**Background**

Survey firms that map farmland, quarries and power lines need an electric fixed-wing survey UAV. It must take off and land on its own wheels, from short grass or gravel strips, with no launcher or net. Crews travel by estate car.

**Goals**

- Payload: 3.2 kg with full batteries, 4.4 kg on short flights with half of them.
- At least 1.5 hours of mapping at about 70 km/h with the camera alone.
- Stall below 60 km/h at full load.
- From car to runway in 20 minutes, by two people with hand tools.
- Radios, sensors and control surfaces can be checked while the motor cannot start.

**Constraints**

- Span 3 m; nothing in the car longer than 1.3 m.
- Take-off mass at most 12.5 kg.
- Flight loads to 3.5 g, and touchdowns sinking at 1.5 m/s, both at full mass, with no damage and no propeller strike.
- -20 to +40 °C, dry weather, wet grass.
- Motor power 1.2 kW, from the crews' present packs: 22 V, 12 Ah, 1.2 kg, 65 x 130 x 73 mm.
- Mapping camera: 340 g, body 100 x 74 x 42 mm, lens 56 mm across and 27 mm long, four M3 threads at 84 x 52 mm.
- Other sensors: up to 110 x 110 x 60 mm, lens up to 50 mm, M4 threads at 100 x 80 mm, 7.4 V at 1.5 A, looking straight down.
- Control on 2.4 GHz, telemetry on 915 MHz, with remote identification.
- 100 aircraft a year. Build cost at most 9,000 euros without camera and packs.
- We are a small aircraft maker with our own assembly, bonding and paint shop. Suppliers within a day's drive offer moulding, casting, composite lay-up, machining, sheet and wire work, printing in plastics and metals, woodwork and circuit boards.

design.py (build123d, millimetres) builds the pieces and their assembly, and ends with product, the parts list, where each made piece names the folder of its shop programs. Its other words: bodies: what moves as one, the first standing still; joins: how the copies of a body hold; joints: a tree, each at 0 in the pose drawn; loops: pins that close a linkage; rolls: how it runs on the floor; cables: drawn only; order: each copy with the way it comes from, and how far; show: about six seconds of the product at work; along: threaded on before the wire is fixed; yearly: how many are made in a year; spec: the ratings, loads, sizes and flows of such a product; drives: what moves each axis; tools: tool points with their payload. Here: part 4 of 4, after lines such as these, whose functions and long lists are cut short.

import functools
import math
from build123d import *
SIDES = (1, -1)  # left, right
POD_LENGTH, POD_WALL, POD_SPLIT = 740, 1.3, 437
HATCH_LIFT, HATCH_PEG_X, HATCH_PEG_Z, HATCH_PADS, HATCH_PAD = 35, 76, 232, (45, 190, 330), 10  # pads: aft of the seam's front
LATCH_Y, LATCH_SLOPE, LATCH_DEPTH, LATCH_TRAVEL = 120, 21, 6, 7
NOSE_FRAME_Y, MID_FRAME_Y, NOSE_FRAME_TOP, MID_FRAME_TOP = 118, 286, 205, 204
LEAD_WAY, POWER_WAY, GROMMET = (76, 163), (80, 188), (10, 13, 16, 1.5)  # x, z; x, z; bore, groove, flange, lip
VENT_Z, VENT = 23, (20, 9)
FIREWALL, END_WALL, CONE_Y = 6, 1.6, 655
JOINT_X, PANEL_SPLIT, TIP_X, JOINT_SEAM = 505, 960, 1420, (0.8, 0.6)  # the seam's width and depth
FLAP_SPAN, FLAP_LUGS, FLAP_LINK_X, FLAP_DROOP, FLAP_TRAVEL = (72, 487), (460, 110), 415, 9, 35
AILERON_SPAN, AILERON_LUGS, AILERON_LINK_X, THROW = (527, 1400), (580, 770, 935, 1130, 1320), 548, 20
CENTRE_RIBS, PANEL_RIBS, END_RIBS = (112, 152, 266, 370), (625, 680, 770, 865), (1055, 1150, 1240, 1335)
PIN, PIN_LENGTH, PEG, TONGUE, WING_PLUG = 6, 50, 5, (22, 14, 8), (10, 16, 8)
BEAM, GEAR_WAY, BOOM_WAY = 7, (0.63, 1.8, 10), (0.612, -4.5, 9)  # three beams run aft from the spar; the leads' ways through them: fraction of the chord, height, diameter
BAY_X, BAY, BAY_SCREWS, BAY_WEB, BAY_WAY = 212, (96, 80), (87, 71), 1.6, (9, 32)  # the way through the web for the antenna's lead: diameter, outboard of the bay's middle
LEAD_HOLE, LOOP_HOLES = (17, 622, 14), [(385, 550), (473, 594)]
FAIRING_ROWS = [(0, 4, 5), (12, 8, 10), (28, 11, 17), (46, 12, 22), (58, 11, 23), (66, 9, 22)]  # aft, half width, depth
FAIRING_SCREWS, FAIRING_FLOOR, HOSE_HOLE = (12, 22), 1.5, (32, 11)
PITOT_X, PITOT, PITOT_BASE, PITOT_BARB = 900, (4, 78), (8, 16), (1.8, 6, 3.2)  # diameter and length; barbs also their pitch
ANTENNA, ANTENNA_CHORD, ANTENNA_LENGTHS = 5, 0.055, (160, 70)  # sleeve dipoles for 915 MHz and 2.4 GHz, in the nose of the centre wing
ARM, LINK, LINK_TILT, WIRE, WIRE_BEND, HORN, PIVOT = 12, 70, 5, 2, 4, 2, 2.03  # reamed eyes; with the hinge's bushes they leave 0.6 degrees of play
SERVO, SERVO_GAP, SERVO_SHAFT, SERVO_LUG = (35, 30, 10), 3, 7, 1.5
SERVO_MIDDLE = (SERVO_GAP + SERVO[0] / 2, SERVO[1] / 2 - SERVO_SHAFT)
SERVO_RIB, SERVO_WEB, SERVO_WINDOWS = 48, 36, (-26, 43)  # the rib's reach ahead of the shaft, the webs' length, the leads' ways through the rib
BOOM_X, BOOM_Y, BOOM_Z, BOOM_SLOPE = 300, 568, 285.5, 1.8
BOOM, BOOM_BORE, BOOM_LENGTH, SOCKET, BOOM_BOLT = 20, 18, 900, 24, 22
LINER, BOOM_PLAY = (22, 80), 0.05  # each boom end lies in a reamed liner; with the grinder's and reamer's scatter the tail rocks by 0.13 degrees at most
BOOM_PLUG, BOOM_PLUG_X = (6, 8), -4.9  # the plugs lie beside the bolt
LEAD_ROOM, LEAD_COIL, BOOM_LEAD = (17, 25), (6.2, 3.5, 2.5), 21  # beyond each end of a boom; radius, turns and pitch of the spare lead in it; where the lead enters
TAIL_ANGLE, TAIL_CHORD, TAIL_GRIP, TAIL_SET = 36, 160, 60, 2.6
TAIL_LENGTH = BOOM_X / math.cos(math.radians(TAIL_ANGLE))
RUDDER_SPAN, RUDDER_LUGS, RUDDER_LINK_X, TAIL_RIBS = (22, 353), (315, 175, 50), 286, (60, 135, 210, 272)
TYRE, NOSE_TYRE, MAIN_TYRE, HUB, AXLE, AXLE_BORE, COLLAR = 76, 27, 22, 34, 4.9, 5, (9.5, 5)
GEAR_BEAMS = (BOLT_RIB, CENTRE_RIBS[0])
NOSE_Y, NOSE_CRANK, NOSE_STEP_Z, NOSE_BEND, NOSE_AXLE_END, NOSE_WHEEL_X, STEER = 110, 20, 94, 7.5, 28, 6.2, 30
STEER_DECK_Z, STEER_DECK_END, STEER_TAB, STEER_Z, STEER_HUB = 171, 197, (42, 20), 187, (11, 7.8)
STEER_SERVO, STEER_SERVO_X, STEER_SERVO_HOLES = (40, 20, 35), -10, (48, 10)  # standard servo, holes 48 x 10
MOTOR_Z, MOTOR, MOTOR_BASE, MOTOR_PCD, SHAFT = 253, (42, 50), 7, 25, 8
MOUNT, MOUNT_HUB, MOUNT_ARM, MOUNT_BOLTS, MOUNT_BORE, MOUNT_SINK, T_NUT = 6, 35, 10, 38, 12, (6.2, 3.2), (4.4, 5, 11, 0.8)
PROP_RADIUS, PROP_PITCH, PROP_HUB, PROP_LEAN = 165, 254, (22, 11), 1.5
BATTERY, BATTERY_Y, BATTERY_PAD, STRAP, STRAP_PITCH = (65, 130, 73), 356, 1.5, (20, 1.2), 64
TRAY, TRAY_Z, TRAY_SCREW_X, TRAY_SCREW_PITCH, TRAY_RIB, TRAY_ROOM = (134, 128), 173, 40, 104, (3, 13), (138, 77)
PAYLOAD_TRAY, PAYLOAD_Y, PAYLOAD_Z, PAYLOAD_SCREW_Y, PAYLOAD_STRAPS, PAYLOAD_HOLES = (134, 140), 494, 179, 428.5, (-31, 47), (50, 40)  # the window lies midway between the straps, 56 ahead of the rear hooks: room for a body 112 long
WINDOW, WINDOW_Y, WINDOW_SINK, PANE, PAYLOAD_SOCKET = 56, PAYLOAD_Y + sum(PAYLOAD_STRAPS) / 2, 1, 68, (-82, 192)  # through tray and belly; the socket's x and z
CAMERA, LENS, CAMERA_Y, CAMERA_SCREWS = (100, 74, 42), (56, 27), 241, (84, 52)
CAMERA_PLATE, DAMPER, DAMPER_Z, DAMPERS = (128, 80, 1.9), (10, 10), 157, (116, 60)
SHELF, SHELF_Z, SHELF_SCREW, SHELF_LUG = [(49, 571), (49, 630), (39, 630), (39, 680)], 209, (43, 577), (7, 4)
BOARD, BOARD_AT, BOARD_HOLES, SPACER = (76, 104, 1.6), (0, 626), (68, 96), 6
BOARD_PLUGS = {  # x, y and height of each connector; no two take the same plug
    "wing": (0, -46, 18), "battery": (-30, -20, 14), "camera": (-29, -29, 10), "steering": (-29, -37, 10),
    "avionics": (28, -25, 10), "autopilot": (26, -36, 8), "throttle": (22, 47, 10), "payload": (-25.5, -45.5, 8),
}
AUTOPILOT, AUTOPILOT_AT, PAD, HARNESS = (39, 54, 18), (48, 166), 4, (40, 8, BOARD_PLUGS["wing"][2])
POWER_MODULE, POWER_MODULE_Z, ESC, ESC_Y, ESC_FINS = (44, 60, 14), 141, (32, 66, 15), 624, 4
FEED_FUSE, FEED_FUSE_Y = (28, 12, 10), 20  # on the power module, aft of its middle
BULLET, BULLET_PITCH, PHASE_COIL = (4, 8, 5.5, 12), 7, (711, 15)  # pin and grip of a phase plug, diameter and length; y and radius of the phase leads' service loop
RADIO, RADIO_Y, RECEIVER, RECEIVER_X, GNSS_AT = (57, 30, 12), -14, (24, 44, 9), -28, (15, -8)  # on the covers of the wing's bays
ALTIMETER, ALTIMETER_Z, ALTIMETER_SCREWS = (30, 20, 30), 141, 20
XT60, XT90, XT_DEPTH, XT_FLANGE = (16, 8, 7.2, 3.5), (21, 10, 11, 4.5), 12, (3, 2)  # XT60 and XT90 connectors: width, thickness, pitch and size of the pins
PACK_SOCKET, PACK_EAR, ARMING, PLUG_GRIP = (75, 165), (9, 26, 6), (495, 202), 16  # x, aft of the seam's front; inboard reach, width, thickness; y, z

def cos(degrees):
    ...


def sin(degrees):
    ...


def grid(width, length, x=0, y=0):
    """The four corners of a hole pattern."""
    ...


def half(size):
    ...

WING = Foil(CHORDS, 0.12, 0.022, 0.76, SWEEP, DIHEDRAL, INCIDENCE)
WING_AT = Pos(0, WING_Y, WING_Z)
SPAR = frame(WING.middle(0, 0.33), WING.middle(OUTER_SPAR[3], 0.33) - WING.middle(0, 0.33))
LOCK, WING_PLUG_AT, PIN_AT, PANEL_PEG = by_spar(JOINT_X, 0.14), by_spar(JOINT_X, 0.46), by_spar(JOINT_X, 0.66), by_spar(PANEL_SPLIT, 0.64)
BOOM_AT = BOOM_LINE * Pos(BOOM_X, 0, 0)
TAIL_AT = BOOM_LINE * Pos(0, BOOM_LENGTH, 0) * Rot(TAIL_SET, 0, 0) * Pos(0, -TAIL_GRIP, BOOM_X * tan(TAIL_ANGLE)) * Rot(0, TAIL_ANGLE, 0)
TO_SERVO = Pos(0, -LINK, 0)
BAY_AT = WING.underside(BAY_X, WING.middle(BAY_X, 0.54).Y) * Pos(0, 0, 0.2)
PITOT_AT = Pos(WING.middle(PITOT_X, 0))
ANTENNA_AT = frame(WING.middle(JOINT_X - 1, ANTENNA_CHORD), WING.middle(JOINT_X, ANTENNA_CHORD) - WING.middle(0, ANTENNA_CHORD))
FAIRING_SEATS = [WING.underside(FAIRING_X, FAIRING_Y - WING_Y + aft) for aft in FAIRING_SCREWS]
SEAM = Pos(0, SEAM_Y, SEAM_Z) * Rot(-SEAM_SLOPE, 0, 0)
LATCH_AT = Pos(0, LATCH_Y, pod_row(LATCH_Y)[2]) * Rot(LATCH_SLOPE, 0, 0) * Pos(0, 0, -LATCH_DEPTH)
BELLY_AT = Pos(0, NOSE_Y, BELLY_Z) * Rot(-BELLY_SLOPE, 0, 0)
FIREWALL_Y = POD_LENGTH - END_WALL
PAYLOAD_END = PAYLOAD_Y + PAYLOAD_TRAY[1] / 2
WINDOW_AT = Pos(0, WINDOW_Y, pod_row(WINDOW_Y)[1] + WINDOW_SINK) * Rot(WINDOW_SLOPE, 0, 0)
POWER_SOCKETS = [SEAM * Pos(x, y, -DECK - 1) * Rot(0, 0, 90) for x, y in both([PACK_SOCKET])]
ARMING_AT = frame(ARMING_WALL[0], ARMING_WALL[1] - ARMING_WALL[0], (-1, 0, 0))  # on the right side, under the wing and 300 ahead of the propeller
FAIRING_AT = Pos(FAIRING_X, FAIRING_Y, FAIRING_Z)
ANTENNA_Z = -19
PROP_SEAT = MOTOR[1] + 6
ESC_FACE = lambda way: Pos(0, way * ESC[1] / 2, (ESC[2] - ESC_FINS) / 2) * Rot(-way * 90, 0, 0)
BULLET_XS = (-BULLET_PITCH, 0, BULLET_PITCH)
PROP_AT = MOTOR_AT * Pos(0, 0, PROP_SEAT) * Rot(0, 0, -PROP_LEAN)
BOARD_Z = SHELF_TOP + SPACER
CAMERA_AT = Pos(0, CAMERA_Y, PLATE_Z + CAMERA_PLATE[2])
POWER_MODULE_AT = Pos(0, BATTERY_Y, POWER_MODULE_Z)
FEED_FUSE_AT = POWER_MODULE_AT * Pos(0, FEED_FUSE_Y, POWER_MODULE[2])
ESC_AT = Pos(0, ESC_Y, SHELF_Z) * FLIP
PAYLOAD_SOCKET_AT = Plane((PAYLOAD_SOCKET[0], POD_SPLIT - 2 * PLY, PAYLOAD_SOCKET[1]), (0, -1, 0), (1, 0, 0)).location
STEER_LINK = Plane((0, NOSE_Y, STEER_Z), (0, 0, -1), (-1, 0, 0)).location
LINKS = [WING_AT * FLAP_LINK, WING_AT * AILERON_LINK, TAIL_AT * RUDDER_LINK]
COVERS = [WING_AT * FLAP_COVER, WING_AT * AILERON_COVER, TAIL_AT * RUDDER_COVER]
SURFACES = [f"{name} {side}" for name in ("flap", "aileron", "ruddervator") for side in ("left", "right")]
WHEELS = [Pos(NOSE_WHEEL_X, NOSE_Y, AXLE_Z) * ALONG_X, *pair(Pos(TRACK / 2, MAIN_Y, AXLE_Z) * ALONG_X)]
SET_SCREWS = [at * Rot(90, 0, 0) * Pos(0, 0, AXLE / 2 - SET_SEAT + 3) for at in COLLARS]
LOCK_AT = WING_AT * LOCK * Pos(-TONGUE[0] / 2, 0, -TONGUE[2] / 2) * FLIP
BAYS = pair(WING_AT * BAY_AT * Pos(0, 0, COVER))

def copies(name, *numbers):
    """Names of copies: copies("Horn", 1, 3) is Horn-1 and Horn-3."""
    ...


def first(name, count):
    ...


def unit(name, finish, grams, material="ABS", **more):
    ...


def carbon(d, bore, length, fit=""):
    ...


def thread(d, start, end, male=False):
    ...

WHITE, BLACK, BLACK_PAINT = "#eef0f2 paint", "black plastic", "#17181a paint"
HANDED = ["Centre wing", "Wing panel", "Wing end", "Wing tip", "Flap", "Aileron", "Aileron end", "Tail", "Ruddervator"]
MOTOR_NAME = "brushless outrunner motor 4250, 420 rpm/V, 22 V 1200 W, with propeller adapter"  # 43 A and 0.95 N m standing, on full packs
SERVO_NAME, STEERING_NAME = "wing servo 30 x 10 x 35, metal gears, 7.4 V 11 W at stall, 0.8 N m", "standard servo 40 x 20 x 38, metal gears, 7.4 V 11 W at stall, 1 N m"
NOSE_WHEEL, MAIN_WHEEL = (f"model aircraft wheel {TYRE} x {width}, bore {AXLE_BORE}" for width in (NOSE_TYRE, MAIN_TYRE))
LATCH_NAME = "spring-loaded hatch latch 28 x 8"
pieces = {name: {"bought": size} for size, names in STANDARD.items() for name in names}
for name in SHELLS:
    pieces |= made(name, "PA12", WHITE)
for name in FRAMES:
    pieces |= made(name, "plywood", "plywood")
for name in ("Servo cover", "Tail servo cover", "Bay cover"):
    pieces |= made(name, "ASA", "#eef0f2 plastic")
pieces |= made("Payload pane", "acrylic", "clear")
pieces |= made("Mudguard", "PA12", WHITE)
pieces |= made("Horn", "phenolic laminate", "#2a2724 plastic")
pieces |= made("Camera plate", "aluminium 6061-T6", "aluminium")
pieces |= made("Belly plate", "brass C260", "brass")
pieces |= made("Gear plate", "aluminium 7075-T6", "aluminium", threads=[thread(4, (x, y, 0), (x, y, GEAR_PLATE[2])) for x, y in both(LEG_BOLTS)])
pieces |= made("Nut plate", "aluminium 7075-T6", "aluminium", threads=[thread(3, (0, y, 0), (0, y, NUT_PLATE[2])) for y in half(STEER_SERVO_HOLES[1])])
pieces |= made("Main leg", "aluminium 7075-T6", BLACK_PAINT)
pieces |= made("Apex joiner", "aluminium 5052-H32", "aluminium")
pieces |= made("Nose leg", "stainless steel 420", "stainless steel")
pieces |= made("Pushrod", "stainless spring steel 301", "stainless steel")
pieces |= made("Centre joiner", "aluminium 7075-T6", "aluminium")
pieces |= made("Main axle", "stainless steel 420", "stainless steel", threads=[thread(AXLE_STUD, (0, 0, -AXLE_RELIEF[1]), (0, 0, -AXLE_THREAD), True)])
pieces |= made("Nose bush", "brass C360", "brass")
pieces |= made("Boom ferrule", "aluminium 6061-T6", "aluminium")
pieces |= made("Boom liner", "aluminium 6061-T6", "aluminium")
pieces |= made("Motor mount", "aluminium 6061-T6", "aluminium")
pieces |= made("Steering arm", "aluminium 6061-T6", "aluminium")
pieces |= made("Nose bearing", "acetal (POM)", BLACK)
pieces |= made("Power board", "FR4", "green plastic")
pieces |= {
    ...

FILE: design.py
    "Boom": carbon(BOOM, BOOM_BORE, BOOM_LENGTH, f", ground to {BOOM - BOOM_PLAY:g} 0/-0.02"),  # the tubes come cut to length, and the booms cross-drilled, from their maker
    "Incidence pin": carbon(PIN, 0, PIN_LENGTH),
    "Motor stator": unit(MOTOR_NAME, "#2b2d30 paint", 150, "aluminium 6061-T6", threads=[thread(3, (x, y, 0), (x, y, 6.5)) for r in half(MOTOR_PCD) for x, y in ((r, 0), (0, r))]),
    "Motor rotor": unit(MOTOR_NAME, BLACK_PAINT, 110, "steel C45", threads=[thread(8, (0, 0, PROP_SEAT + PROP_HUB[1] - 2), (0, 0, PROP_SEAT + 24), True)]),
    "Propeller": unit("pusher propeller 13 x 10, bore 8", "#66706f plastic", 30, "PA6-GF30"),
    "Motor controller": unit("brushless motor controller 6S 80 A, non-regenerative (diode freewheeling, no PWM brake), with XT60 inlet and bullet sockets", "#b3282d paint", 70, "aluminium 6061-T6"),
    "Controller plug": unit("XT60 connector, female, 60 A", "#e2b714 plastic", 4, "PA6"),
    "Phase plug": unit("bullet connector 4 mm, male, insulated, 60 A", BLACK, 1.5, "brass C360"),
    "Feed fuse": unit("in-line holder with mini blade fuse, 15 A 32 V", BLACK, 5, "PA6"),
    "Payload socket": unit("eight-pin payload socket, keyed, with detent", "#2f8f4a plastic", 2, "PA6"),
    "Servo": unit(SERVO_NAME, "#30343a paint", 24, "aluminium 6061-T6"),
    "Servo arm": unit(SERVO_NAME, BLACK, 2, "PA6-GF30"),
    "Steering servo": unit(STEERING_NAME, BLACK, 52, "PA6-GF30"),
    "Steering servo arm": unit(STEERING_NAME, BLACK, 3, "PA6-GF30"),
    "Keeper": unit("push-on retaining clip for 2 mm wire", "blackened steel", 0.1, "spring steel"),
    "Grommet": unit("rubber grommet, bore 10, for a 13 hole in a 3 panel", "black rubber", 0.6, "rubber"),
    "Nose tyre": unit(NOSE_WHEEL, "black rubber", 32, "rubber"),
    "Nose hub": unit(NOSE_WHEEL, "#26282b plastic", 11, "PA6"),
    "Main tyre": unit(MAIN_WHEEL, "black rubber", 27, "rubber"),
    "Main hub": unit(MAIN_WHEEL, "#26282b plastic", 10, "PA6"),
    "Collar": unit("shaft collar 5 x 9.5 x 5 with M3 thread", "nickel", 2.3, "brass C360", threads=[thread(3, (0, -COLLAR[0] / 2, 0), (0, -AXLE_BORE / 2, 0))]),
    "Latch case": unit(LATCH_NAME, BLACK, 2, "PA6"),
    "Latch bolt": unit(LATCH_NAME, "blackened steel", 1, "steel C45"),
    "Firewall nut": unit("T-nut M3", "zinc steel", 1, "mild steel S235", threads=[thread(3, (0, 0, -T_NUT[1]), (0, 0, T_NUT[3]))]),
    "Board spacer": unit("hexagon spacer M3 x 6, male and female", BLACK, 0.3, "PA6", threads=[thread(3, (0, 0, SPACER), (0, 0, 0.5)), thread(3, (0, 0, 0), (0, 0, -7), True)]),
    "Damper": unit("rubber bobbin mount 10 x 10, M3 male and female", "black rubber", 3, "rubber", threads=[thread(3, (0, 0, DAMPER[1]), (0, 0, DAMPER[1] - 5)), thread(3, (0, 0, 0), (0, 0, -5), True)]),
    "Camera": unit("mapping camera with 24 mm lens, 7.4 V 6 W", "#202124 paint", 340, "aluminium 6061-T6", threads=[thread(3, (x, y, 0), (x, y, 6)) for x, y in grid(*CAMERA_SCREWS)]),
    "Altimeter": unit("laser altimeter 100 m, 5 V 0.5 W", BLACK, 20, threads=[thread(3, (x, 0, 0), (x, 7, 0)) for x in half(ALTIMETER_SCREWS)]),
    "Battery": unit("lithium-ion battery pack 6S3P 22 V 12 Ah with protection and thermistor", "#2458a6 plastic", 1200),
    "Battery pad": unit("self-adhesive non-slip foam 1.5 mm", "#2b2d30 plastic", 7, "foam"),
    "Battery strap": unit("hook-and-loop strap 20 x 500", BLACK, 6, "fabric"),
    "Payload strap": unit("hook-and-loop strap 20 x 500", BLACK, 6, "fabric"),
    "Controller strap": unit("hook-and-loop strap 20 x 150", BLACK, 2, "fabric"),
    "Power socket": unit("XT60 panel connector, male, 60 A", "#e2b714 plastic", 5, "PA6"),
    "Battery plug": unit("XT60 connector, female, 60 A", "#e2b714 plastic", 4, "PA6"),
    "Arming socket": unit("XT90 panel connector, male, 90 A", BLACK, 10, "PA6"),
    "Arming plug": unit("XT90 anti-spark loop plug, female, 90 A", "#c0281e plastic", 12, "PA6"),
    "Wing socket": unit("eight-pin wing socket", "#2f8f4a plastic", 2, "PA6"),
    "Wing plug": unit("eight-pin wing plug", "#2f8f4a plastic", 2, "PA6"),
    "Boom socket": unit("three-pin round socket 6 x 8, keyed, with detent", BLACK, 0.4, "PA6"),
    "Boom plug": unit("three-pin round plug 6 x 8, keyed and shrouded, with detent", BLACK, 0.4, "PA6"),
    "Harness connector": unit("Micro-Fit 3.0 latching connector, 24 pins, 5 A, header and plug", BLACK, 9, "PA6"),
    "Autopilot": unit("autopilot with two inertial units and barometer, 5 V 2.5 W", "#3a3d42 plastic", 36),
    "Damping pad": unit("self-adhesive damping foam 4 mm", "#8a8d90 plastic", 2, "foam"),
    "Current sensor": unit("power module for two 6S packs, an ideal diode each, voltage and current sensor, 90 A", BLACK, 45),
    "Telemetry radio": unit("telemetry radio 915 MHz with its own regulator, 7 to 28 V 4 W", "aluminium", 18, "aluminium 6061-T6"),
    "Control receiver": unit("control receiver 2.4 GHz, 5 V 0.5 W", BLACK, 12),
    "Telemetry antenna": unit("sleeve dipole antenna 915 MHz, 5 x 160, with coaxial lead", BLACK, 7),
    "Control antenna": unit("sleeve dipole antenna 2.4 GHz, 5 x 70, with coaxial lead", BLACK, 4),
    "Satellite receiver": unit("GNSS receiver with patch antenna and compass, CAN, 5 V 0.7 W", BLACK, 30),
    "Airspeed sensor": unit("differential pressure sensor, CAN, 5 V 0.05 W", BLACK, 3),
    "Pitot probe": unit("pitot-static probe 4 x 100 with an 8 base and two barbs", "aluminium", 5, "aluminium 6061-T6"),
    "Beacon": unit("remote identification beacon, stub type, CAN, 5 V 0.1 W", BLACK, 2),
}


def way(place, x=0, y=0, z=0, side=1):
    """A direction given in a left-hand place, on that side."""
    p = Plane(place)
    v = p.x_dir * x + p.y_dir * y + p.z_dir * z
    return [side * v.X, v.Y, v.Z]


def spot(place, x=0, y=0, z=0, side=1):
    v = (place * Pos(x, y, z)).position
    return [side * v.X, v.Y, v.Z]


def hinge(name, on, moves, at, axis, **more):
    return {"name": name, "type": "hinge", "on": on, "moves": moves, "at": at, "axis": axis, **more}


def join(kind, host, *others):
    return [[name, host, kind] for names in others for name in names]


def put(names, direction=None, travel=40, **more):
    return {"put": names, **({"from": list(direction), "travel": travel} if direction else {}), **more}


def group(name, *steps):
    return {"group": name, "steps": list(steps)}


UP, DOWN, AFT, FORE, PORT = (0, 0, 1), (0, 0, -1), (0, 1, 0), (0, -1, 0), (1, 0, 0)
HANDS = [(1, "left", 1), (2, "right", -1)]
HATCH_WAY = [0, -cos(HATCH_LIFT), sin(HATCH_LIFT)]

LUG_HOSTS = [  # the shell and the surface at each lug
    *[("Centre wing", "Flap")] * len(FLAP_LUGS),
    *[("Wing panel", "Aileron") if x < PANEL_SPLIT else ("Wing end", "Aileron end") for x in AILERON_LUGS],
    *[("Tail", "Ruddervator")] * len(RUDDER_LUGS),
]


def bushes(n, *hosts):
    """The hinge bushes in these shells or surfaces, on the left (n = 1) or right (n = 2)."""
    return [f"Hinge bush-{2 * k + n}" for k, name in enumerate(sum(zip(*LUG_HOSTS), ())) if name in hosts]


bodies = {
    "airframe": copies("Pod front"),
    "propeller": ["Motor rotor-1", "Propeller-1", "Propeller washer-1", "Propeller nut-1"],
    "nose leg": ["Nose leg-1", "Mudguard-1", "Steering arm-1", "Steering set screw-1", *first("Collar", 3), *first("Collar set screw", 3)],
    "hatch": ["Hatch-1", "Latch case-1"],
    "latch": ["Latch bolt-1"],
}

joints = [
    hinge("propeller", "airframe", "propeller", spot(PROP_AT), AFT),
    hinge("steering", "airframe", "nose leg", spot(STEER_LINK), UP, range=[-STEER, STEER]),
    {"name": "hatch", "type": "slide", "on": "airframe", "moves": "hatch", "at": spot(LATCH_AT), "axis": HATCH_WAY, "range": [0, 150], "comes_out": True, "holds_by": "hand", "after": {"latch": LATCH_TRAVEL}},  # it has no guide: a hand lifts it off its two pegs
    {"name": "latch", "type": "slide", "on": "hatch", "moves": "latch", "at": spot(LATCH_AT), "axis": way(LATCH_AT, y=1), "range": [0, LATCH_TRAVEL], "holds_by": ["Latch case-1", "Latch bolt-1"]},  # shut by the spring inside the latch
]
drives = [
    {"joint": "propeller", "by": ["Motor stator-1", "Motor rotor-1"], "rated": 0.8, "peak": 1.05, "speed": 54000},
    {"joint": "steering", "by": ["Steering servo-1", "Steering servo arm-1"], "rated": 0.6, "peak": 1, "speed": 300},
]
loops = []
WHEEL_PARTS = {"nose wheel": ["Nose hub-1", "Nose tyre-1"], "left wheel": ["Main hub-1", "Main tyre-1"], "right wheel": ["Main hub-2", "Main tyre-2"]}
for (name, parts), at in zip(WHEEL_PARTS.items(), WHEELS):
    bodies[name] = parts
    joints.append(hinge(name, "nose leg" if name == "nose wheel" else "airframe", name, spot(at), PORT))
for n, name in enumerate([*SURFACES, "steering"], 1):
    link, side = [*LINKS, STEER_LINK][(n - 1) // 2], SIDES[(n - 1) % 2]
    axis = [side * v for v in way(link, x=-1, side=side)]  # trailing edge down is positive on both sides
    bodies[f"{name} servo"] = copies("Servo arm", n) if name in SURFACES else copies("Steering servo arm")
    bodies[f"{name} pushrod"] = [f"Pushrod-{n}", *copies("Keeper", 2 * n - 1, 2 * n)]
    if name in SURFACES:
        kind, hand = name.capitalize().split()
        lengths = [kind, "Aileron end"] if kind == "Aileron" else [kind]
        bodies[name] = [*[f"{length} {hand}-1" for length in lengths], f"Horn-{n}", *bushes(2 - n % 2, *lengths)]
        joints.append(hinge(name, "airframe", name, spot(link, side=side), axis, range=[-FLAP_DROOP, FLAP_TRAVEL - FLAP_DROOP] if "flap" in name else [-THROW, THROW]))
        drives.append({"joint": name, "by": [f"Servo-{n}", f"Servo arm-{n}"], "rated": 0.5, "peak": 0.8, "speed": 400})
    joints.append(hinge(f"{name} servo", "airframe", f"{name} servo", spot(link, y=-LINK, side=side), axis))
    joints.append(hinge(f"{name} pushrod", f"{name} servo", f"{name} pushrod", spot(link, y=-LINK, z=-ARM, side=side), axis))
    loops.append({"between": [f"{name} pushrod", name if name in SURFACES else "nose leg"], "at": spot(link, z=-ARM, side=side), "axis": axis})

# A shell and its spar are glued in one sleeve: at the centre wing's root, at the panel's root (on the joiner, which holds the outer spar) and at the tail's boom.
joins = [
    *join("glue", "Pod front-1", ["Pod rear-1", "Nose bulkhead-1", "Mid bulkhead-1", "Steering deck-1", "Nose bush-1", "Current sensor-1"], first("Power socket", 2)),
    *join("press", "Pod front-1", first("Belly insert", 2), first("Tray insert", 6), first("Damper insert", 4)),
    *join("glue", "Pod rear-1", ["Wing bulkhead-1", "Firewall-1", "Arming socket-1"]),
    *join("press", "Pod rear-1", first("Shelf insert", 2), first("Wing insert", 4)),
    *join("glue", "Wing bulkhead-1", ["Payload socket-1"]),
    *join("glue", "Current sensor-1", ["Feed fuse-1"]),
    *join("press", "Gear plate-1", first("Leg dowel", 4)),
    *join("glue", "Steering deck-1", ["Nose bulkhead-1"], first("Nut plate", 2)),
    *join("press", "Firewall-1", first("Firewall nut", 4)),  # their prongs bite into the plywood
    *join("glue", "Damping pad-1", ["Autopilot-1", "Steering deck-1"]),
    *join("glue", "Avionics shelf-1", ["Motor controller-1"]),
    *join("solder", "Power board-1", ["Harness connector-1"]),
    *join("tie", "Controller strap-1", ["Motor controller-1"]),  # straps close by hook and loop
    *[j for band in first("Battery strap", 2) for j in join("tie", band, ["Battery tray-1"], first("Battery", 2))],
    *join("glue", "Battery tray-1", ["Battery pad-1"]),
    *join("tie", "Payload tray-1", first("Payload strap", 2)),
    *[[plug, socket, "press"] for plug, socket in (  # held by their sprung contacts, and pulled by hand
        *zip(first("Battery plug", 2), first("Power socket", 2)), ("Arming plug-1", "Arming socket-1"), *zip(first("Boom plug", 4), first("Boom socket", 4)),
        *[(name, "Motor controller-1") for name in ("Controller plug-1", *first("Phase plug", 3))],
    )],
    *join("glue", "Nose leg-1", ["Mudguard-1"]),
    *join("glue", "Hatch-1", ["Latch case-1"]),
    *join("glue", "Centre wing left-1", ["Centre wing right-1"]),
    *join("glue", "Centre joiner-1", first("Centre spar", 2)),
    *join("glue", "Bay cover-1", ["Telemetry radio-1"]),
    *join("glue", "Bay cover-2", ["Satellite receiver-1", "Control receiver-1"]),
    *join("glue", "Centre wing left-1", ["Telemetry antenna-1"]),  # antennas and probe are bedded in silicone, and can be drawn out
    *join("glue", "Centre wing right-1", ["Control antenna-1"]),
    *join("glue", "Wing panel left-1", ["Pitot probe-1"]),
    *join("glue", "Antenna fairing-1", ["Beacon-1", "Airspeed sensor-1"]),
    *[[f"Horn-{n}", f"{name.capitalize()}-1", "glue"] for n, name in enumerate(SURFACES, 1)],
    *[j for n in range(1, 8) for j in join("clamp", f"Pushrod-{n}", copies("Keeper", 2 * n - 1, 2 * n))],
]
for n, hand, side in HANDS:
    joins += join("glue", f"Centre wing {hand}-1", [f"Centre spar-{n}", f"Wing socket-{n}", f"Boom liner-{n}"])
    joins += join("press", f"Centre wing {hand}-1", [f"Boom insert-{n}"], copies("Gear insert", *range(4 * n - 3, 4 * n + 1)))
    joins += join("glue", f"Wing panel {hand}-1", [f"Wing end {hand}-1", f"Wing joiner-{n}", f"Incidence pin-{n}", f"Wing plug-{n}"])
    joins += join("press", f"Wing panel {hand}-1", [f"Lock insert-{n}"]) + join("glue", f"Wing joiner-{n}", [f"Outer spar-{n}"])
    joins += join("glue", f"Wing end {hand}-1", [f"Wing tip {hand}-1"]) + join("glue", f"Aileron {hand}-1", [f"Aileron end {hand}-1"])
    joins += join("glue", f"Boom-{n}", copies("Boom ferrule", n, n + 2)) + join("glue", f"Tail {hand}-1", [f"Tail spar-{n}", f"Boom liner-{n + 2}"])
    joins += [j for name in HANDED for j in join("glue", f"{name} {hand}-1", bushes(n, name))]
    for rod_of, shell in (("Flap", "Centre wing"), ("Aileron", "Wing panel"), ("Ruddervator", "Tail")):  # a dab of silicone in the recess, which lets go to a pair of pliers
        joins += join("glue", f"{shell} {hand}-1", [f"{rod_of} hinge rod-{n}"])
    joins += join("glue", f"Boom ferrule-{n}", [f"Boom plug-{n}"]) + join("glue", f"Boom ferrule-{n + 2}", [f"Boom socket-{n + 2}"])


def servo_steps(k, n, side):
    """Servo, pushrod and horn are linked aside and go in together; the screws and the cover follow. k: flap, aileron or ruddervator."""
    m, link, below = 2 * k + n, LINKS[k], way(COVERS[k], z=-1, side=side)
    along, under = way(link, x=1, side=side), way(link, z=-1, side=side)
    return [
        group(f"linkage {m}", put([f"Servo-{m}", f"Servo arm-{m}"]), put([f"Pushrod-{m}"], way(link, x=-1, side=side), 12), put([f"Horn-{m}"], along, 12), put(copies("Keeper", 2 * m - 1, 2 * m), along, 45)),
        put([f"@linkage {m}"], under),
        put(copies("Servo screw", 4 * k + n, 4 * k + n + 2), under),
        put([f"Servo cover-{m}" if k < 2 else f"Tail servo cover-{n}"], below),
        put(copies("Cover screw", *range(8 * k + n, 8 * k + 9, 2)), below),
    ]


def bush_steps(n, side, link, *hosts):
    """Each bush goes in along the hinge: a lug's from outboard, a knuckle's from its slot."""
    in_lugs = hosts[0] in dict(LUG_HOSTS)
    return [put([name], way(link, x=1, side=side), 8) if in_lugs else put([name], path=[way(link, x=-4, side=side), way(link, y=-20, side=side)]) for name in bushes(n, *hosts)]


def wheel_steps(wheel, collar, outward):
    return [put(WHEEL_PARTS[wheel], outward, 50), put([f"Collar-{collar}"], outward, 20), put([f"Collar set screw-{collar}"], way(SET_SCREWS[collar - 1], z=1), 10)]


def centre_half(n, hand, side):
    spar, link = way(SPAR, x=1, side=side), LINKS[0]
    return group(
        f"centre {hand}",
        put([f"Centre wing {hand}-1"]),
        put([f"Centre spar-{n}"], spar, 520),
        put([f"Wing socket-{n}"], spar),
        put(["Telemetry antenna-1" if side > 0 else "Control antenna-1"], way(ANTENNA_AT, x=1, side=side), 180),
        put(copies("Gear insert", *range(4 * n - 3, 4 * n + 1)), DOWN),
        put([f"Boom insert-{n}"], way(BOOM_AT, z=-1)),
        put([f"Boom liner-{n}"], way(BOOM_AT, y=1), 100),
        *bush_steps(n, side, link, "Centre wing"),
        group(f"flap {hand}", put([f"Flap {hand}-1"]), *bush_steps(n, side, link, "Flap")),
        put([f"@flap {hand}"], path=[way(link, y=10, z=-3.5, side=side), [0, 50, -18]]),
        put([f"Flap hinge rod-{n}"], way(link, x=1, side=side), 450),
        *servo_steps(0, n, side),
        group(f"bay {hand}", put([f"Bay cover-{n}"]), put(["Telemetry radio-1"] if side > 0 else ["Satellite receiver-1", "Control receiver-1"], UP)),
        put([f"@bay {hand}"], way(BAY_AT, z=-1, side=side)),
        put(copies("Bay screw", *range(n, 9, 2)), way(BAY_AT, z=-1, side=side)),
    )


def outer_panel(n, hand, side):
    out, back, link = way(SPAR, x=1, side=side), way(SPAR, x=-1, side=side), LINKS[1]
    sensors = [group("fairing", put(["Antenna fairing-1"]), put(["Beacon-1"], AFT), put(["Airspeed sensor-1"], UP)), put(["@fairing"], DOWN), *[put([f"Fairing screw-{k}"], way(at, z=-1)) for k, at in enumerate(FAIRING_SEATS, 1)]]
    return group(
        f"panel {hand}",
        put([f"Wing panel {hand}-1"]),
        put([f"Lock insert-{n}"], way(LOCK_AT, z=1, side=side)),
        put([f"Wing joiner-{n}", f"Incidence pin-{n}", f"Wing plug-{n}"], back, 200),
        *([put(["Pitot probe-1"], FORE)] if side > 0 else []),  # its hoses are led out through the sleeve first, and pushed on outside
        put([f"Outer spar-{n}"], out, 420),
        put([f"Wing end {hand}-1"], out, 310),
        put([f"Wing tip {hand}-1"], (side, 0, 0)),
        *bush_steps(n, side, link, "Wing panel", "Wing end"),
        group(f"aileron {hand}", put([f"Aileron {hand}-1"]), put([f"Aileron end {hand}-1"], (side, 0, 0)), *bush_steps(n, side, link, "Aileron", "Aileron end")),
        put([f"@aileron {hand}"], path=[way(link, y=10.5, side=side), [0, 50, 0]]),
        put([f"Aileron hinge rod-{n}"], way(link, x=-1, side=side), 940),
        *servo_steps(1, n, side),
        *(sensors if side > 0 else []),
    )


def tail_half(n, hand, side):
    return group(
        f"tail {hand}",
        put([f"Tail {hand}-1"]),
        put([f"Tail spar-{n}"], way(TAIL_AT, x=-1, side=side), 390),
        put([f"Boom liner-{n + 2}"], way(BOOM_AT, y=-1), 100),
        *bush_steps(n, side, LINKS[2], "Tail"),
        group(f"ruddervator {hand}", put([f"Ruddervator {hand}-1"]), *bush_steps(n, side, LINKS[2], "Ruddervator")),
        put([f"@ruddervator {hand}"], way(TAIL_AT, y=1)),
        put([f"Ruddervator hinge rod-{n}"], way(TAIL_AT, x=-1, side=side), 390),
        *servo_steps(2, n, side),
    )


order = [
    put(["Pod front-1"]),
    put([*first("Tray insert", 6), *first("Damper insert", 4)], UP, 100),
    put(first("Belly insert", 2), way(BELLY_AT, z=-1)),
    group("nose frame", put(["Nose bulkhead-1"]), put(["Nose bearing-1"], FORE), put(first("Bearing bolt", 2), FORE), put(first("Bearing nut", 2), AFT)),
    put(["@nose frame"], path=[[0, 20, 0], [0, 30, 9], [0, 45, 10], [0, 0, 90]]),
    group("steering deck", put(["Steering deck-1"]), put(first("Nut plate", 2), DOWN), put(["Steering servo-1", "Steering servo arm-1"], UP), put(first("Steering servo screw", 4), UP)),
    put(["@steering deck"], path=[[0, 20, 0], [0, 30, 9], [0, 30, 12], [0, 260, 0]]),
    put(["Nose bush-1"], DOWN),  # bonded after the frame, with a waxed length of the leg's rod through both seats
    put(["Belly plate-1"], DOWN),
    put(first("Belly screw", 2), way(BELLY_AT, z=-1)),
    put(["Mid bulkhead-1"], AFT, 170),
    put(first("Grommet", 4), AFT, 20),
    put(first("Power socket", 2), way(SEAM, z=1)),
    put(["Current sensor-1"], UP, 110),
    put(["Feed fuse-1"], UP, 110),
    group("nose gear", put(["Nose leg-1"]), put(["Collar-1"], UP, 60), put(["Collar set screw-1"], FORE, 10), put(["Collar-2"], PORT, 50), put(["Collar set screw-2"], AFT, 10), *wheel_steps("nose wheel", 3, PORT), put(["Mudguard-1"], AFT, 60)),
    put(["@nose gear"], DOWN, 70),
    group("steering link", put(["Steering arm-1"]), put(["Pushrod-7"], UP), put(["Keeper-14"], DOWN)),
    put(["@steering link"], path=[[0, 0, 12], [0, 40, 0], [0, 0, 70]]),
    put(["Steering set screw-1"], path=[[0, 16, 0], [0, 0, 70]]),
    put(["Keeper-13"], path=[[0, 0, -3.4], [8, 0, 0], [0, 0, 80]]),
    group(
        "rear pod",
        put(["Pod rear-1"]),
        put([*first("Shelf insert", 2), *first("Wing insert", 4)], UP, 120),
        put(["Arming socket-1"], way(ARMING_AT, z=1)),
        group("firewall", put(["Firewall-1"]), put(first("Firewall nut", 4), FORE)),
        put(["@firewall"], path=[[0, -70, -33], [0, -260, 0]]),
        group("motor", put(["Motor mount-1"]), put(["Motor stator-1", "Motor rotor-1"], AFT), put(first("Motor screw", 4), FORE)),
        put(["@motor"], AFT),  # its three leads go through the lower air outlet one by one, and hang out of the saddle
        put(first("Mount bolt", 4), AFT),
        group("wing frame", put(["Wing bulkhead-1"]), put(["Altimeter-1"], AFT), put([*first("Altimeter screw", 2), *copies("Grommet", 5, 6), "Payload socket-1"], FORE)),
        put(["@wing frame"], FORE, 50),
        put(["Payload pane-1"], way(WINDOW_AT, z=-1)),
        put(first("Pane screw", 4), way(WINDOW_AT, z=-1)),
    ),
    put(["@rear pod"], AFT),
    group(
        "avionics",
        put(["Avionics shelf-1"]),
        put(first("Board spacer", 4), UP),
        put([*first("Spacer nut", 4), "Motor controller-1"], DOWN),
        put(["Controller strap-1"], in_place="threaded"),
        group("board", put(["Power board-1"]), put(["Harness connector-1"], UP)),
        put(["@board"], UP),
        put(first("Board screw", 4), UP),
        put(first("Phase plug", 3), AFT),  # the controller is plugged while the shelf is held over the saddle; the service loops follow it in
        put(["Controller plug-1"], FORE),
    ),
    put(["@avionics"], path=[[0, -75, 0], [0, 0, 110]]),  # in and out through the wing's saddle
    put(first("Shelf screw", 2), UP, 100),
    *[put([name], path=[[0, 0, 24], [-30, 0, 0], [0, 0, 80]]) for name in ("Damping pad-1", "Autopilot-1")],
    group("tray", put(["Battery tray-1"]), put(["Battery pad-1"], UP)),
    put(["@tray"], UP, 110),
    put(first("Tray screw", 4), UP, 120),
    put(first("Damper", 4), UP, 100),
    group("camera", put(["Camera plate-1"]), put(["Camera-1"], UP), put(first("Camera screw", 4), DOWN)),
    put(["@camera"], UP, 110),
    put(first("Damper screw", 4), UP, 100),
    group(
        "centre wing",
        put(["Centre joiner-1"]),
        *[step for n, hand, side in HANDS for step in (centre_half(n, hand, side), put([f"@centre {hand}"], way(SPAR, x=1, side=side), 130))],
        group("gear plate", put(["Gear plate-1"]), put(first("Leg dowel", 4), DOWN)),
        put(["@gear plate"], DOWN),
        put(first("Gear plate screw", 8), DOWN),
        *[step for n, hand, side in HANDS for step in (
            group(f"leg {hand}", put([f"Main leg-{n}"]), put([f"Main axle-{n}"], (side, 0, 0)), put([f"Axle nut-{n}"], (-side, 0, 0)), *wheel_steps(f"{hand} wheel", n + 3, (side, 0, 0))),
            put([f"@leg {hand}"], DOWN),
        )],
        put(first("Leg bolt", 8), DOWN),
    ),
    put(["@centre wing"], UP, 320),  # its one plug goes into the board while it is held 150 over the saddle
    put([*first("Front wing bolt", 2), *first("Rear wing bolt", 2)], UP),
    *[step for n, hand, side in HANDS for step in (
        group(f"boom {hand}", put([f"Boom-{n}"]), *[put([name], way(BOOM_AT, y=end)) for end, names in (
            (-1, (f"Boom ferrule-{n}", f"Boom plug-{n}", f"Boom socket-{n}")), (1, (f"Boom ferrule-{n + 2}", f"Boom socket-{n + 2}", f"Boom plug-{n + 2}")),
        ) for name in names]),  # the wing's and the tail's loose connectors are pushed on by hand, outside their sockets
        put([f"@boom {hand}"], way(BOOM_AT, y=1), 190),
    )],
    put(first("Boom bolt", 2), way(BOOM_AT, z=1)),
    group(
        "tail",
        put(["Apex joiner-1"]),
        *[step for n, hand, side in HANDS for step in (tail_half(n, hand, side), put([f"@tail {hand}"], way(TAIL_AT, x=1, side=side), 60), put([f"Apex screw-{n}"], way(TAIL_AT, z=-1, side=side), 15))],
    ),
    put(["@tail"], way(BOOM_AT, y=1), 120),
    put(copies("Boom bolt", 3, 4), way(BOOM_AT, z=1)),
    put(first("Boom nut", 2), way(BOOM_AT, z=-1)),
    *[step for n, hand, side in HANDS for step in (outer_panel(n, hand, side), put([f"@panel {hand}"], way(SPAR, x=1, side=side), 170), put([f"Lock screw-{n}"], way(LOCK_AT, z=1, side=side)))],
    put(["Propeller-1"], AFT),
    put(["Propeller washer-1"], AFT),
    put(["Propeller nut-1"], AFT),
    group("payload", put(["Payload tray-1"]), put(first("Payload strap", 2), in_place="threaded")),
    put(["@payload"], path=[[0, -8, 0], [0, 0, 2], [0, -123, 0], [0, 0, 110]]),
    put(first("Payload screw", 2), UP, 120),
    *[put([battery], UP, 130) for battery in first("Battery", 2)],
    put(first("Battery strap", 2), in_place="threaded"),
    put(first("Battery plug", 2), way(SEAM, z=1)),  # autopilot, radios and servos start, and the motor stays dead
    group("hatch", put(["Hatch-1"]), put(["Latch case-1", "Latch bolt-1"], way(LATCH_AT, z=-1))),
    put(["@hatch"], HATCH_WAY, 150),  # with its bolt drawn back
    put(["Arming plug-1"], way(ARMING_AT, z=1)),  # last, from outside, on the runway
]


def cable(d, finish, *stops):
    """A lead on the airframe through points; a stop may be (point, direction)."""
    points = [Vector(*(s[0] if len(s) == 2 else s)) for s in stops]
    legs = [(b - a).normalized() for a, b in zip(points, points[1:])]
    ways = [Vector(*s[1]) if len(s) == 2 else legs[max(k - 1, 0)] + legs[min(k, len(legs) - 1)] for k, s in enumerate(stops)]
    return {"d": d, "finish": finish, "through": [["airframe", list(p), list(w.normalized())] for p, w in zip(points, ways)]}


def servo_lead(*stops):
    """Three cores bundled in a triangle: minus, plus and signal."""
    middle = cable(CORE, None, *stops)["through"]
    beside = lambda w, turn: Vector(*w).cross(Vector(1, 1, 1)).normalized().rotate(Axis((0, 0, 0), w), turn) * 0.6 * CORE
    return [{"d": CORE, "finish": finish, "through": [[body, list(Vector(*p) + beside(w, 120 * k)), w] for body, p, w in middle]} for k, finish in enumerate((BROWN, RED, ORANGE))]


def header(name, aside=0, aft=0):
    """The top of a connector on the power board."""
    x, y, height = BOARD_PLUGS[name]
    return [BOARD_AT[0] + x + aside, BOARD_AT[1] + y + aft, BOARD_Z + BOARD[2] + height]


def in_wing(x, f, up=0, side=1):
    return spot(WING_AT * Pos(WING.middle(x, f)), z=up, side=side)


def to_wing(lane, side):
    """From the wing's plug through a loop over 200 long, which lets the wing be lifted, up into it and out behind the gear plate. The leads lie in lanes side by side."""
    across, layer = 2.6 * (lane % 2), 2.6 * (lane // 2)
    x, y, z = side * (LEAD_HOLE[0] + across - 1.3), LEAD_HOLE[1] + 3 - layer, 243 + layer
    loop = [([side * (6 + across), 610, z + 2], AFT), ([side * (6 + across), 676, z], AFT), ([side * 18, 688 - across, z], (side, 0, 0)), ([side * (30 - across), 676, z], FORE), ([x, 638, z], FORE)]
    run = [in_wing(at, f + 0.009 * (lane // 2), 0.5 + across, side) for at, f in (*[(x, GEAR_WAY[0] - 0.009) for x in GEAR_BEAMS], (CENTRE_RIBS[1], 0.612))]
    return [(header("wing", side * (2 + 3.5 * lane)), UP), *loop, ([x, y, 257], UP), *[(p, (side, 0, 0)) for p in run]]


def through_grommets(lane, side, ys=(POD_SPLIT + 8, MID_FRAME_Y - 8)):
    """Forward through the bulkheads, in one of four lanes."""
    x, z = side * LEAD_WAY[0] + 2.6 * cos(90 * lane), LEAD_WAY[1] + 2.6 * sin(90 * lane)
    return [([x, y, z], FORE) for y in ys]


def along_wall(name, lane, side):
    """From a plug on the board down the pod's wall, clear of the payload, and on to the nose."""
    x, y, z = header(name)
    over = ([side * 43, y - 2, z + 13], (side, -0.3, 0))
    return [([x, y, z], UP), over, ([side * 62, y - 12, 224 + 3 * lane], (side, -1.5, -1.5)), [side * 74, 552, 194 + 4 * lane], [side * 79, 500, 168 + 2.5 * lane], *through_grommets(lane, side)]


def to_autopilot(lane):
    return [[74 + 3 * (lane % 2), 232, 174 + 4 * (lane // 2)], ([56 + 7 * (lane % 2), AUTOPILOT_AT[1] + AUTOPILOT[1] / 2, STEER_DECK_Z + PAD + 6 + 7 * (lane // 2)], FORE)]


def past_bay(lane, side):
    return [(in_wing(x, 0.612 + 0.009 * (lane // 2), 2.5 + 2.4 * (lane % 2), side), (side, 0, 0)) for x in (BAY_X - 30, BAY_X + 40)]


def servo_end(link, side):
    """Where a servo's lead enters its outer face."""
    return spot(link * TO_SERVO, SERVO_GAP + SERVO[0], SERVO_MIDDLE[1], 0, side), way(link, x=-1, side=side)


def servo_window(link, k, side, aft=0, up=0):
    """Through the rib of a servo, ahead of it (k = 0) or behind it."""
    return spot(link * TO_SERVO, SERVO_MIDDLE[0], SERVO_WINDOWS[k] + aft, up - 2, side), way(link, x=1, side=side)


def spare_lead(end, outward, start, side):
    """Coiled beyond a boom's end, up to its connector: 150 long, so that the connector comes out of the socket into the hand."""
    radius, turns, pitch = LEAD_COIL
    angles = [start + (360 * turns - start) * k / (4 * turns) for k in range(round(4 * turns) + 1)]
    coil = [(spot(end, radius * sin(a), outward * (BOOM_LEAD - pitch * k / 4), -radius * cos(a), side), way(end, cos(a), 0, sin(a), side)) for k, a in enumerate(angles)]
    return [*coil, (spot(end, -4.3, outward * (BOOM_PLUG[1] + 3.2), 2.6, side), way(end, -0.4, -0.35 * outward, -0.85, side)), (spot(end, BOOM_PLUG_X, outward * BOOM_PLUG[1], 0, side), way(end, y=-outward, side=side))]


def to_antenna(n, side):
    """From a radio's bay under the spar and through the ribs' forward windows."""
    nose = [(in_wing(x, 0.13, -1, side), (side, 0, 0)) for x in (CENTRE_RIBS[2], BOOM_X, CENTRE_RIBS[3])[:n + 1]]
    return [(in_wing(BAY_X + 32, 0.325, -13.3, side), FORE), in_wing(BAY_X + 36, 0.19, -6, side), *nose, (spot(WING_AT * ANTENNA_AT, -ANTENNA_LENGTHS[n - 1], side=side), way(ANTENNA_AT, x=1, side=side))]


def phase_lead(k):
    """From its plug through two turns in the tail cone, and out through the firewall's lower air outlet: 270 long, where the shelf, lifted out of the saddle, needs 180."""
    (y, radius), x, start = PHASE_COIL, 3.5 * (k - 1), spot(ESC_AT * ESC_FACE(1), BULLET_XS[2 - k], 0, BULLET[3])
    coil = [([x - 11 * (720 - a) / 360, y + radius * sin(a), MOTOR_Z - VENT_Z + radius * (1 - cos(a))], (0, cos(a), sin(a))) for a in range(45, 721, 45)]
    return cable(3, DARK, (start, AFT), [start[0] - 2, SHELF[-1][1] + 5, start[2] + 2], *coil, ([x, FIREWALL_Y - FIREWALL, MOTOR_Z - VENT_Z], AFT), ([x, POD_LENGTH + MOUNT, MOTOR_Z - 20], AFT))


def to_controller(pole):
    """Under the payload tray's rear edge, through a service loop of 170 under the controller, and up into its plug."""
    x, y, z = spot(ESC_AT * ESC_FACE(-1), -pole * POLE, 0, PLUG_GRIP)
    lane, low, turn = -29 - 2 * pole, z - 21, ESC_Y - 14
    radius = (x - lane) / 2
    return [([lane, PAYLOAD_END - 4, PAYLOAD_Z - 6], AFT), ([lane, turn, low], AFT), ([lane + radius, turn + radius, low], PORT), ([x, turn, low], FORE), ([x, y, low], FORE), ([x, y - 10.5, low + 10.5], UP), ([x, y, z], AFT)]


# Rails
#   22 V, 48 A peak: two packs, each with its own protection > battery plugs > power module (an ideal diode for each pack, so that none charges the other and an empty socket is dead; current sensor)
#     43 A: power module > arming plug > controller plug > motor controller > motor (12 AWG, three phases on bullet plugs)
#       Nothing flows back through the ideal diodes, so the controller must be one that can't regenerate: at a throttle cut the propeller runs down in the air.
#       Windmilling at top speed, the motor makes 20 V, less than the 28 V at which the board's suppressor begins.
#     5 A: power module > feed fuse, 15 A > power board (18 AWG), which has four 60 V regulators and the suppressor, each behind its own 3 A fuse
#   7.4 V, 5 A, left: flap, aileron and ruddervator servo, 4.5 A with all three stalled (22 AWG, three cores: plus, minus, signal; a resettable fuse each)
#   7.4 V, 5 A, right: the same
#   7.4 V, 5 A, nose: steering servo, camera, payload socket (1.5 A) and telemetry radio, 4.4 A (a resettable fuse each)
#   5.3 V, 5 A: autopilot and altimeter, 0.6 A on a lead of their own. Two branches leave through the wing's plug (22 AWG), each behind its own 5 V regulator with current limit and thermal cut-out:
#     control and satellite receiver, 0.25 A (1 A into a short); the left panel's airspeed sensor and beacon, 0.03 A (0.4). With both shorted the rail carries 2 A and stands.
# Signals: one lead of eighteen cores brings the autopilot's nine outputs, its CAN bus, two serial ports and the receiver's line to the board.
#   Satellite receiver, airspeed sensor and beacon share the CAN bus; the telemetry radio has one serial port, and the payload socket the other and the camera's trigger; altimeter and power module have their own leads. Each radio has a coaxial lead to its antenna.
# Plugs: the wing parts from the pod at one latching plug. A panel plugs in as it slides home on its joiner and pin (servo 3 pins; 5 V, minus and CAN 4). Booms and tail are plugged by hand before they slide home.
# Stop: the arming plug, outside on the right, opens the motor's branch and leaves the rest powered; it fits no other socket. The remote throttle cut stops the motor through its controller.
RED, DARK, BROWN, ORANGE, GREY, COAX = "#c0281e plastic", "black rubber", "#4a2c1a plastic", "#d9731a plastic", "#8a8d90 plastic", "#b98a5a plastic"
CORE, POLE, ESC_Z, STARBOARD, POLES = 1.1, XT60[2] / 2, SHELF_Z - ESC[2] / 2, (-1, 0, 0), ((1, RED), (-1, DARK))
module = lambda x, y: spot(POWER_MODULE_AT, x, y, POWER_MODULE[2] / 2)
arming = lambda pole: spot(ARMING_AT, pole * XT90[2] / 2, XT90[1] / 2, 3 - XT_DEPTH)
past_altimeter = lambda x: [([x, y, 157], AFT) for y in (BATTERY_Y + TRAY_SCREW_PITCH / 2, POD_SPLIT + 6)]
fuse_end = lambda side: (spot(FEED_FUSE_AT, side * FEED_FUSE[0] / 2, 0, FEED_FUSE[2] / 2), STARBOARD)
cables = []
for socket_at, side in zip(POWER_SOCKETS, SIDES):
    for pole, finish in POLES:
        x, y, top = spot(socket_at, pole * POLE, 0, XT_FLANGE[1] + PLUG_GRIP)
        cables += [
            cable(3.5, finish, ([side * (30 + 4 * pole), BATTERY_Y - BATTERY[1] / 2, 242], FORE), ([side * 62, y, top + 12], (side, 0, 0)), ([x, y, top], DOWN)),
            cable(
                3.5, finish, (spot(socket_at, pole * POLE, 0, -XT_DEPTH), DOWN), ([x + side, y + 13, POWER_WAY[1] + 2 * pole], AFT),
                *[([side * POWER_WAY[0], MID_FRAME_Y + aft, POWER_WAY[1] + 2 * pole], AFT) for aft in (-6, 8)],
                [side * 72, 322 + 3 * pole, 172], [side * 56, 342 + 4 * pole, 157], (module(side * POWER_MODULE[0] / 2, 4 * pole - 6), (-side, 0, 0)),
            ),
        ]
cables += [
    cable(3.5, RED, (module(-20, POWER_MODULE[1] / 2), AFT), *past_altimeter(-30), [-52, 474, 164], [-75, 487, 179], (arming(-1), UP)),
    cable(3.5, RED, (arming(1), DOWN), [-73, 505, 178], [-48, 524, 169], *to_controller(1)),
    cable(3.5, DARK, (module(-15, POWER_MODULE[1] / 2), AFT), *past_altimeter(-25), ([-39, WINDOW_Y - 10, 161], AFT), *to_controller(-1)),
    cable(2, RED, (module(POWER_MODULE[0] / 2, FEED_FUSE_Y), PORT), (spot(FEED_FUSE_AT, POWER_MODULE[0] / 2 + 6, 0, -1), UP), fuse_end(1)),
    *[
        cable(
            2, finish, fuse_end(-1) if pole > 0 else (module(-POWER_MODULE[0] / 2, FEED_FUSE_Y), STARBOARD), *past_altimeter(-51 - 1.2 * pole), ([-54 - 1.2 * pole, PAYLOAD_END - 4, PAYLOAD_Z - 7], AFT),
            ([-56, 608 + 1.2 * pole, 208], UP), ([-44, 608 + 1.2 * pole, 243], PORT), (header("battery", 2.5 * pole), DOWN),
        ) for pole, finish in POLES
    ],
    *[phase_lead(k) for k in range(3)],
    cable(3.5, GREY, (header("payload"), UP), ([-39, 577, 240], (-1, -0.3, 0)), ([-66, 562, 229], (-1, -1.5, -0.6)), ([-78, 500, 220], FORE), (spot(PAYLOAD_SOCKET_AT, -WING_PLUG[0]), FORE)),
    cable(2, GREY, (header("throttle"), UP), ([32, 669, 237], (1, -0.5, 0)), ([45, 658, 216], DOWN), ([30, 648, ESC_Z - 1], STARBOARD), ([ESC[0] / 2, 648, ESC_Z], STARBOARD)),
    cable(4, GREY, *along_wall("autopilot", 1, 1), *to_autopilot(1)),
    cable(3, GREY, *along_wall("avionics", 3, 1), *to_autopilot(3)),
    cable(2, GREY, (module(14, -POWER_MODULE[1] / 2), FORE), ([44, 315, 156], PORT), *through_grommets(0, 1, (MID_FRAME_Y + 8, MID_FRAME_Y - 8)), *to_autopilot(0)),
    cable(2, GREY, ([ALTIMETER[0] / 2, POD_SPLIT + 16, LEAD_WAY[1]], PORT), ([62, POD_SPLIT + 19, LEAD_WAY[1]], PORT), *through_grommets(2, 1), *to_autopilot(2)),
    *servo_lead(*along_wall("steering", 0, -1), [-73, 216, 162], ([-52, 200, 159], PORT), ([-22, NOSE_Y + LINK + STEER_SERVO[1] / 2, 158], FORE)),
    cable(2.5, GREY, *along_wall("camera", 2, -1), [-72, 254, 178], ([-CAMERA[0] / 2, CAMERA_Y, 190], PORT)),
]

for n, hand, side in HANDS:
    outward, aft, flap_end = (side, 0, 0), way(BOOM_AT, y=1), servo_end(LINKS[0], side)
    under_boom = lambda lane: [(in_wing(CENTRE_RIBS[2], 0.62 + 0.009 * lane, 0, side), outward), (in_wing(BOOM_X, 0.6 + 0.009 * lane, -4.5, side), outward)]
    loop = [in_wing(CENTRE_RIBS[3], 0.48, 1, side), ([*LOOP_HOLES[0], 268], DOWN), [399, 555, 258], [435, 573, 260], [462, 589, 259], ([*LOOP_HOLES[1], 269], UP)]
    inside = [in_wing(CENTRE_RIBS[3], 0.62, 0, side), servo_window(LINKS[0], 1, side, -2.5), (in_wing(468, 0.575, 2, side), FORE)]
    boom = lambda x, y, z=0: spot(BOOM_AT, x, y, z, side)
    cables += [
        *servo_lead(*to_wing(0, side), *past_bay(0, side), *under_boom(0), *(loop if side > 0 else inside), flap_end),
        *servo_lead(*to_wing(2, side), *past_bay(2, side), *under_boom(1), in_wing(CENTRE_RIBS[3], 0.635, -1, side), servo_window(LINKS[0], 1, side), (in_wing(479, 0.56, 1, side), FORE), (spot(WING_AT * WING_PLUG_AT, -WING_PLUG[0], side=side), outward)),
        *servo_lead((spot(WING_AT * WING_PLUG_AT, WING_PLUG[0], side=side), outward), in_wing(535, 0.41, 2, side), servo_window(LINKS[1], 0, side), (in_wing(598, 0.44, 3, side), AFT), servo_end(LINKS[1], side)),
        *servo_lead(*to_wing(1, side), *past_bay(1, side), (in_wing(CENTRE_RIBS[2], 0.605, 1, side), outward), (in_wing(276, 0.54, 1, side), FORE), (boom(-24, -8, -6), FORE), (boom(-13, -BOOM_LEAD, -4), outward), *spare_lead(BOOM_AT, -1, 0, side)),
        *servo_lead((boom(BOOM_PLUG_X, BOOM_PLUG[1]), aft), (boom(BOOM_PLUG_X, BOOM_LENGTH - BOOM_PLUG[1]), aft)),
        *servo_lead(
            (servo_end(LINKS[2], side)[0], way(TAIL_AT, x=1, side=side)), (spot(TAIL_AT, TAIL_LENGTH - 14, TAIL_GRIP + BOOM_LEAD - 4, -3.5, side), way(TAIL_AT, 1, 0.3, -0.1, side)),
            *spare_lead(BOOM_AT * Pos(0, BOOM_LENGTH, 0), 1, -TAIL_ANGLE, side),
        ),
    ]
cables += [
    cable(2, GREY, *to_wing(3, 1), (spot(BAYS[0], -42, 6, 9), FORE), (spot(BAYS[0], -RADIO[0] / 2, RADIO_Y + 4, 7), PORT)),
    cable(2, GREY, *to_wing(3, -1), (spot(BAYS[1], GNSS_AT[0] + 15, GNSS_AT[1] + 20, 6), way(BAYS[1], -1, -1))),
    *servo_lead(*to_wing(4, -1), past_bay(4, -1)[0], (spot(BAYS[1], RECEIVER_X + RECEIVER[0] / 2, 18, 6), STARBOARD)),
    cable(1.8, COAX, (spot(BAYS[0], RADIO[0] / 2, RADIO_Y, 7), PORT), (spot(BAYS[0], 36, RADIO_Y - 9, 7), FORE), *to_antenna(1, 1)),
    cable(1.8, COAX, (spot(BAYS[1], RECEIVER_X, -RECEIVER[1] / 2, 6), FORE), *to_antenna(2, -1)),
    cable(1.8, GREY, *to_wing(4, 1), *past_bay(4, 1), in_wing(CENTRE_RIBS[2], 0.64, 0), (in_wing(BOOM_X, 0.625, -4.5), PORT), in_wing(CENTRE_RIBS[3], 0.65, -1), servo_window(LINKS[0], 1, 1, 2.5), (in_wing(482, 0.57, 2), FORE), (spot(WING_AT * WING_PLUG_AT, -WING_PLUG[0], 4), PORT)),
    cable(1.6, GREY, (spot(WING_AT * WING_PLUG_AT, WING_PLUG[0], -4), PORT), in_wing(533, 0.39, -6), (in_wing(540, 0.3, -12.3), FORE), (in_wing(548, 0.235, -5), PORT), (spot(FAIRING_AT, 0, HOSE_HOLE[0] + 2.5, -3), DOWN), (spot(FAIRING_AT, 0, HOSE_HOLE[0] + 8, -8.5), AFT), (spot(FAIRING_AT, 0, 50, -8.5), AFT)),
    cable(1.2, GREY, (spot(FAIRING_AT, 0, 50, -9), FORE), (spot(FAIRING_AT, 0, 45.5, -13.5), DOWN), (spot(FAIRING_AT, 0, 50, ANTENNA_Z + 1), AFT), (spot(FAIRING_AT, 0, FAIRING_ROWS[-1][0] - 4, ANTENNA_Z + 1), AFT)),
    *[  # total and static pressure hoses, with a loop that lets the probe be drawn out
        cable(
            2.4, "clear", *[(spot(FAIRING_AT, 2.8 * up, y, -11), FORE) for y in (50, HOSE_HOLE[0] + 7)], (spot(FAIRING_AT, 2.8 * up, HOSE_HOLE[0] - 1, -3), UP), in_wing(573, 0.18, 1.4 * up), *[(in_wing(rib, 0.135, 1.4 * up), PORT) for rib in PANEL_RIBS],
            *[(spot(WING_AT * PITOT_AT, x, y, up * PITOT_BARB[2] / 2 - 1), heading) for x, y, heading in ((26, 50, PORT), (36, 40.5, FORE), (26, 31, STARBOARD), (9, 31, STARBOARD))],
            (spot(WING_AT * PITOT_AT, 0, PITOT_BASE[1] + PITOT_BARB[1], up * PITOT_BARB[2] / 2), FORE),
        ) for up in SIDES
    ],
]

product = {
    "name": "Albatross fixed-wing survey UAV",
    "yearly": 100,
    "pieces": pieces,
    "bodies": bodies,
    "joins": joins,
    "joints": joints,
    "loops": loops,
    "drives": drives,
    "tools": [  # 4.4 kg in all with one pack, 3.2 with two
        {"on": "Payload tray-1", "at": [0, WINDOW_Y, PAYLOAD_Z + TRAY_ROOM[1] / 2], "payload_kg": 4.4},
        {"on": "Camera plate-1", "at": spot(CAMERA_AT), "payload_kg": 0.5},
    ],
    "rolls": {"along": list(FORE), "wheels": [[name, parts[1]] for name, parts in WHEEL_PARTS.items()]},
    "cables": cables,
    "order": order,
    "show": [
        {"move": {"aileron left": THROW, "aileron right": -THROW, "ruddervator left": THROW, "ruddervator right": -THROW, "steering": STEER, "flap left": FLAP_TRAVEL - FLAP_DROOP, "flap right": FLAP_TRAVEL - FLAP_DROOP}, "seconds": 1},
        {"move": {"aileron left": -THROW, "aileron right": THROW, "ruddervator left": -THROW, "ruddervator right": THROW, "steering": -STEER, "flap left": -FLAP_DROOP, "flap right": -FLAP_DROOP, "propeller": 360}, "seconds": 1.5},
        {"move": {"aileron left": 0, "aileron right": 0, "ruddervator left": 0, "ruddervator right": 0, "steering": 0, "flap left": 0, "flap right": 0, "propeller": 1080}, "seconds": 1},
        {"move": {"propeller": 4320, "roll": 600, "ruddervator left": -15, "ruddervator right": -15}, "seconds": 2.5, "steady": True},
    ],
    "spec": {"grams": 4400 + 2 * 1200 + 340, "size": [3000, None, None], "volts": 22, "watts": 1200},  # dry mass, two batteries and the camera
}
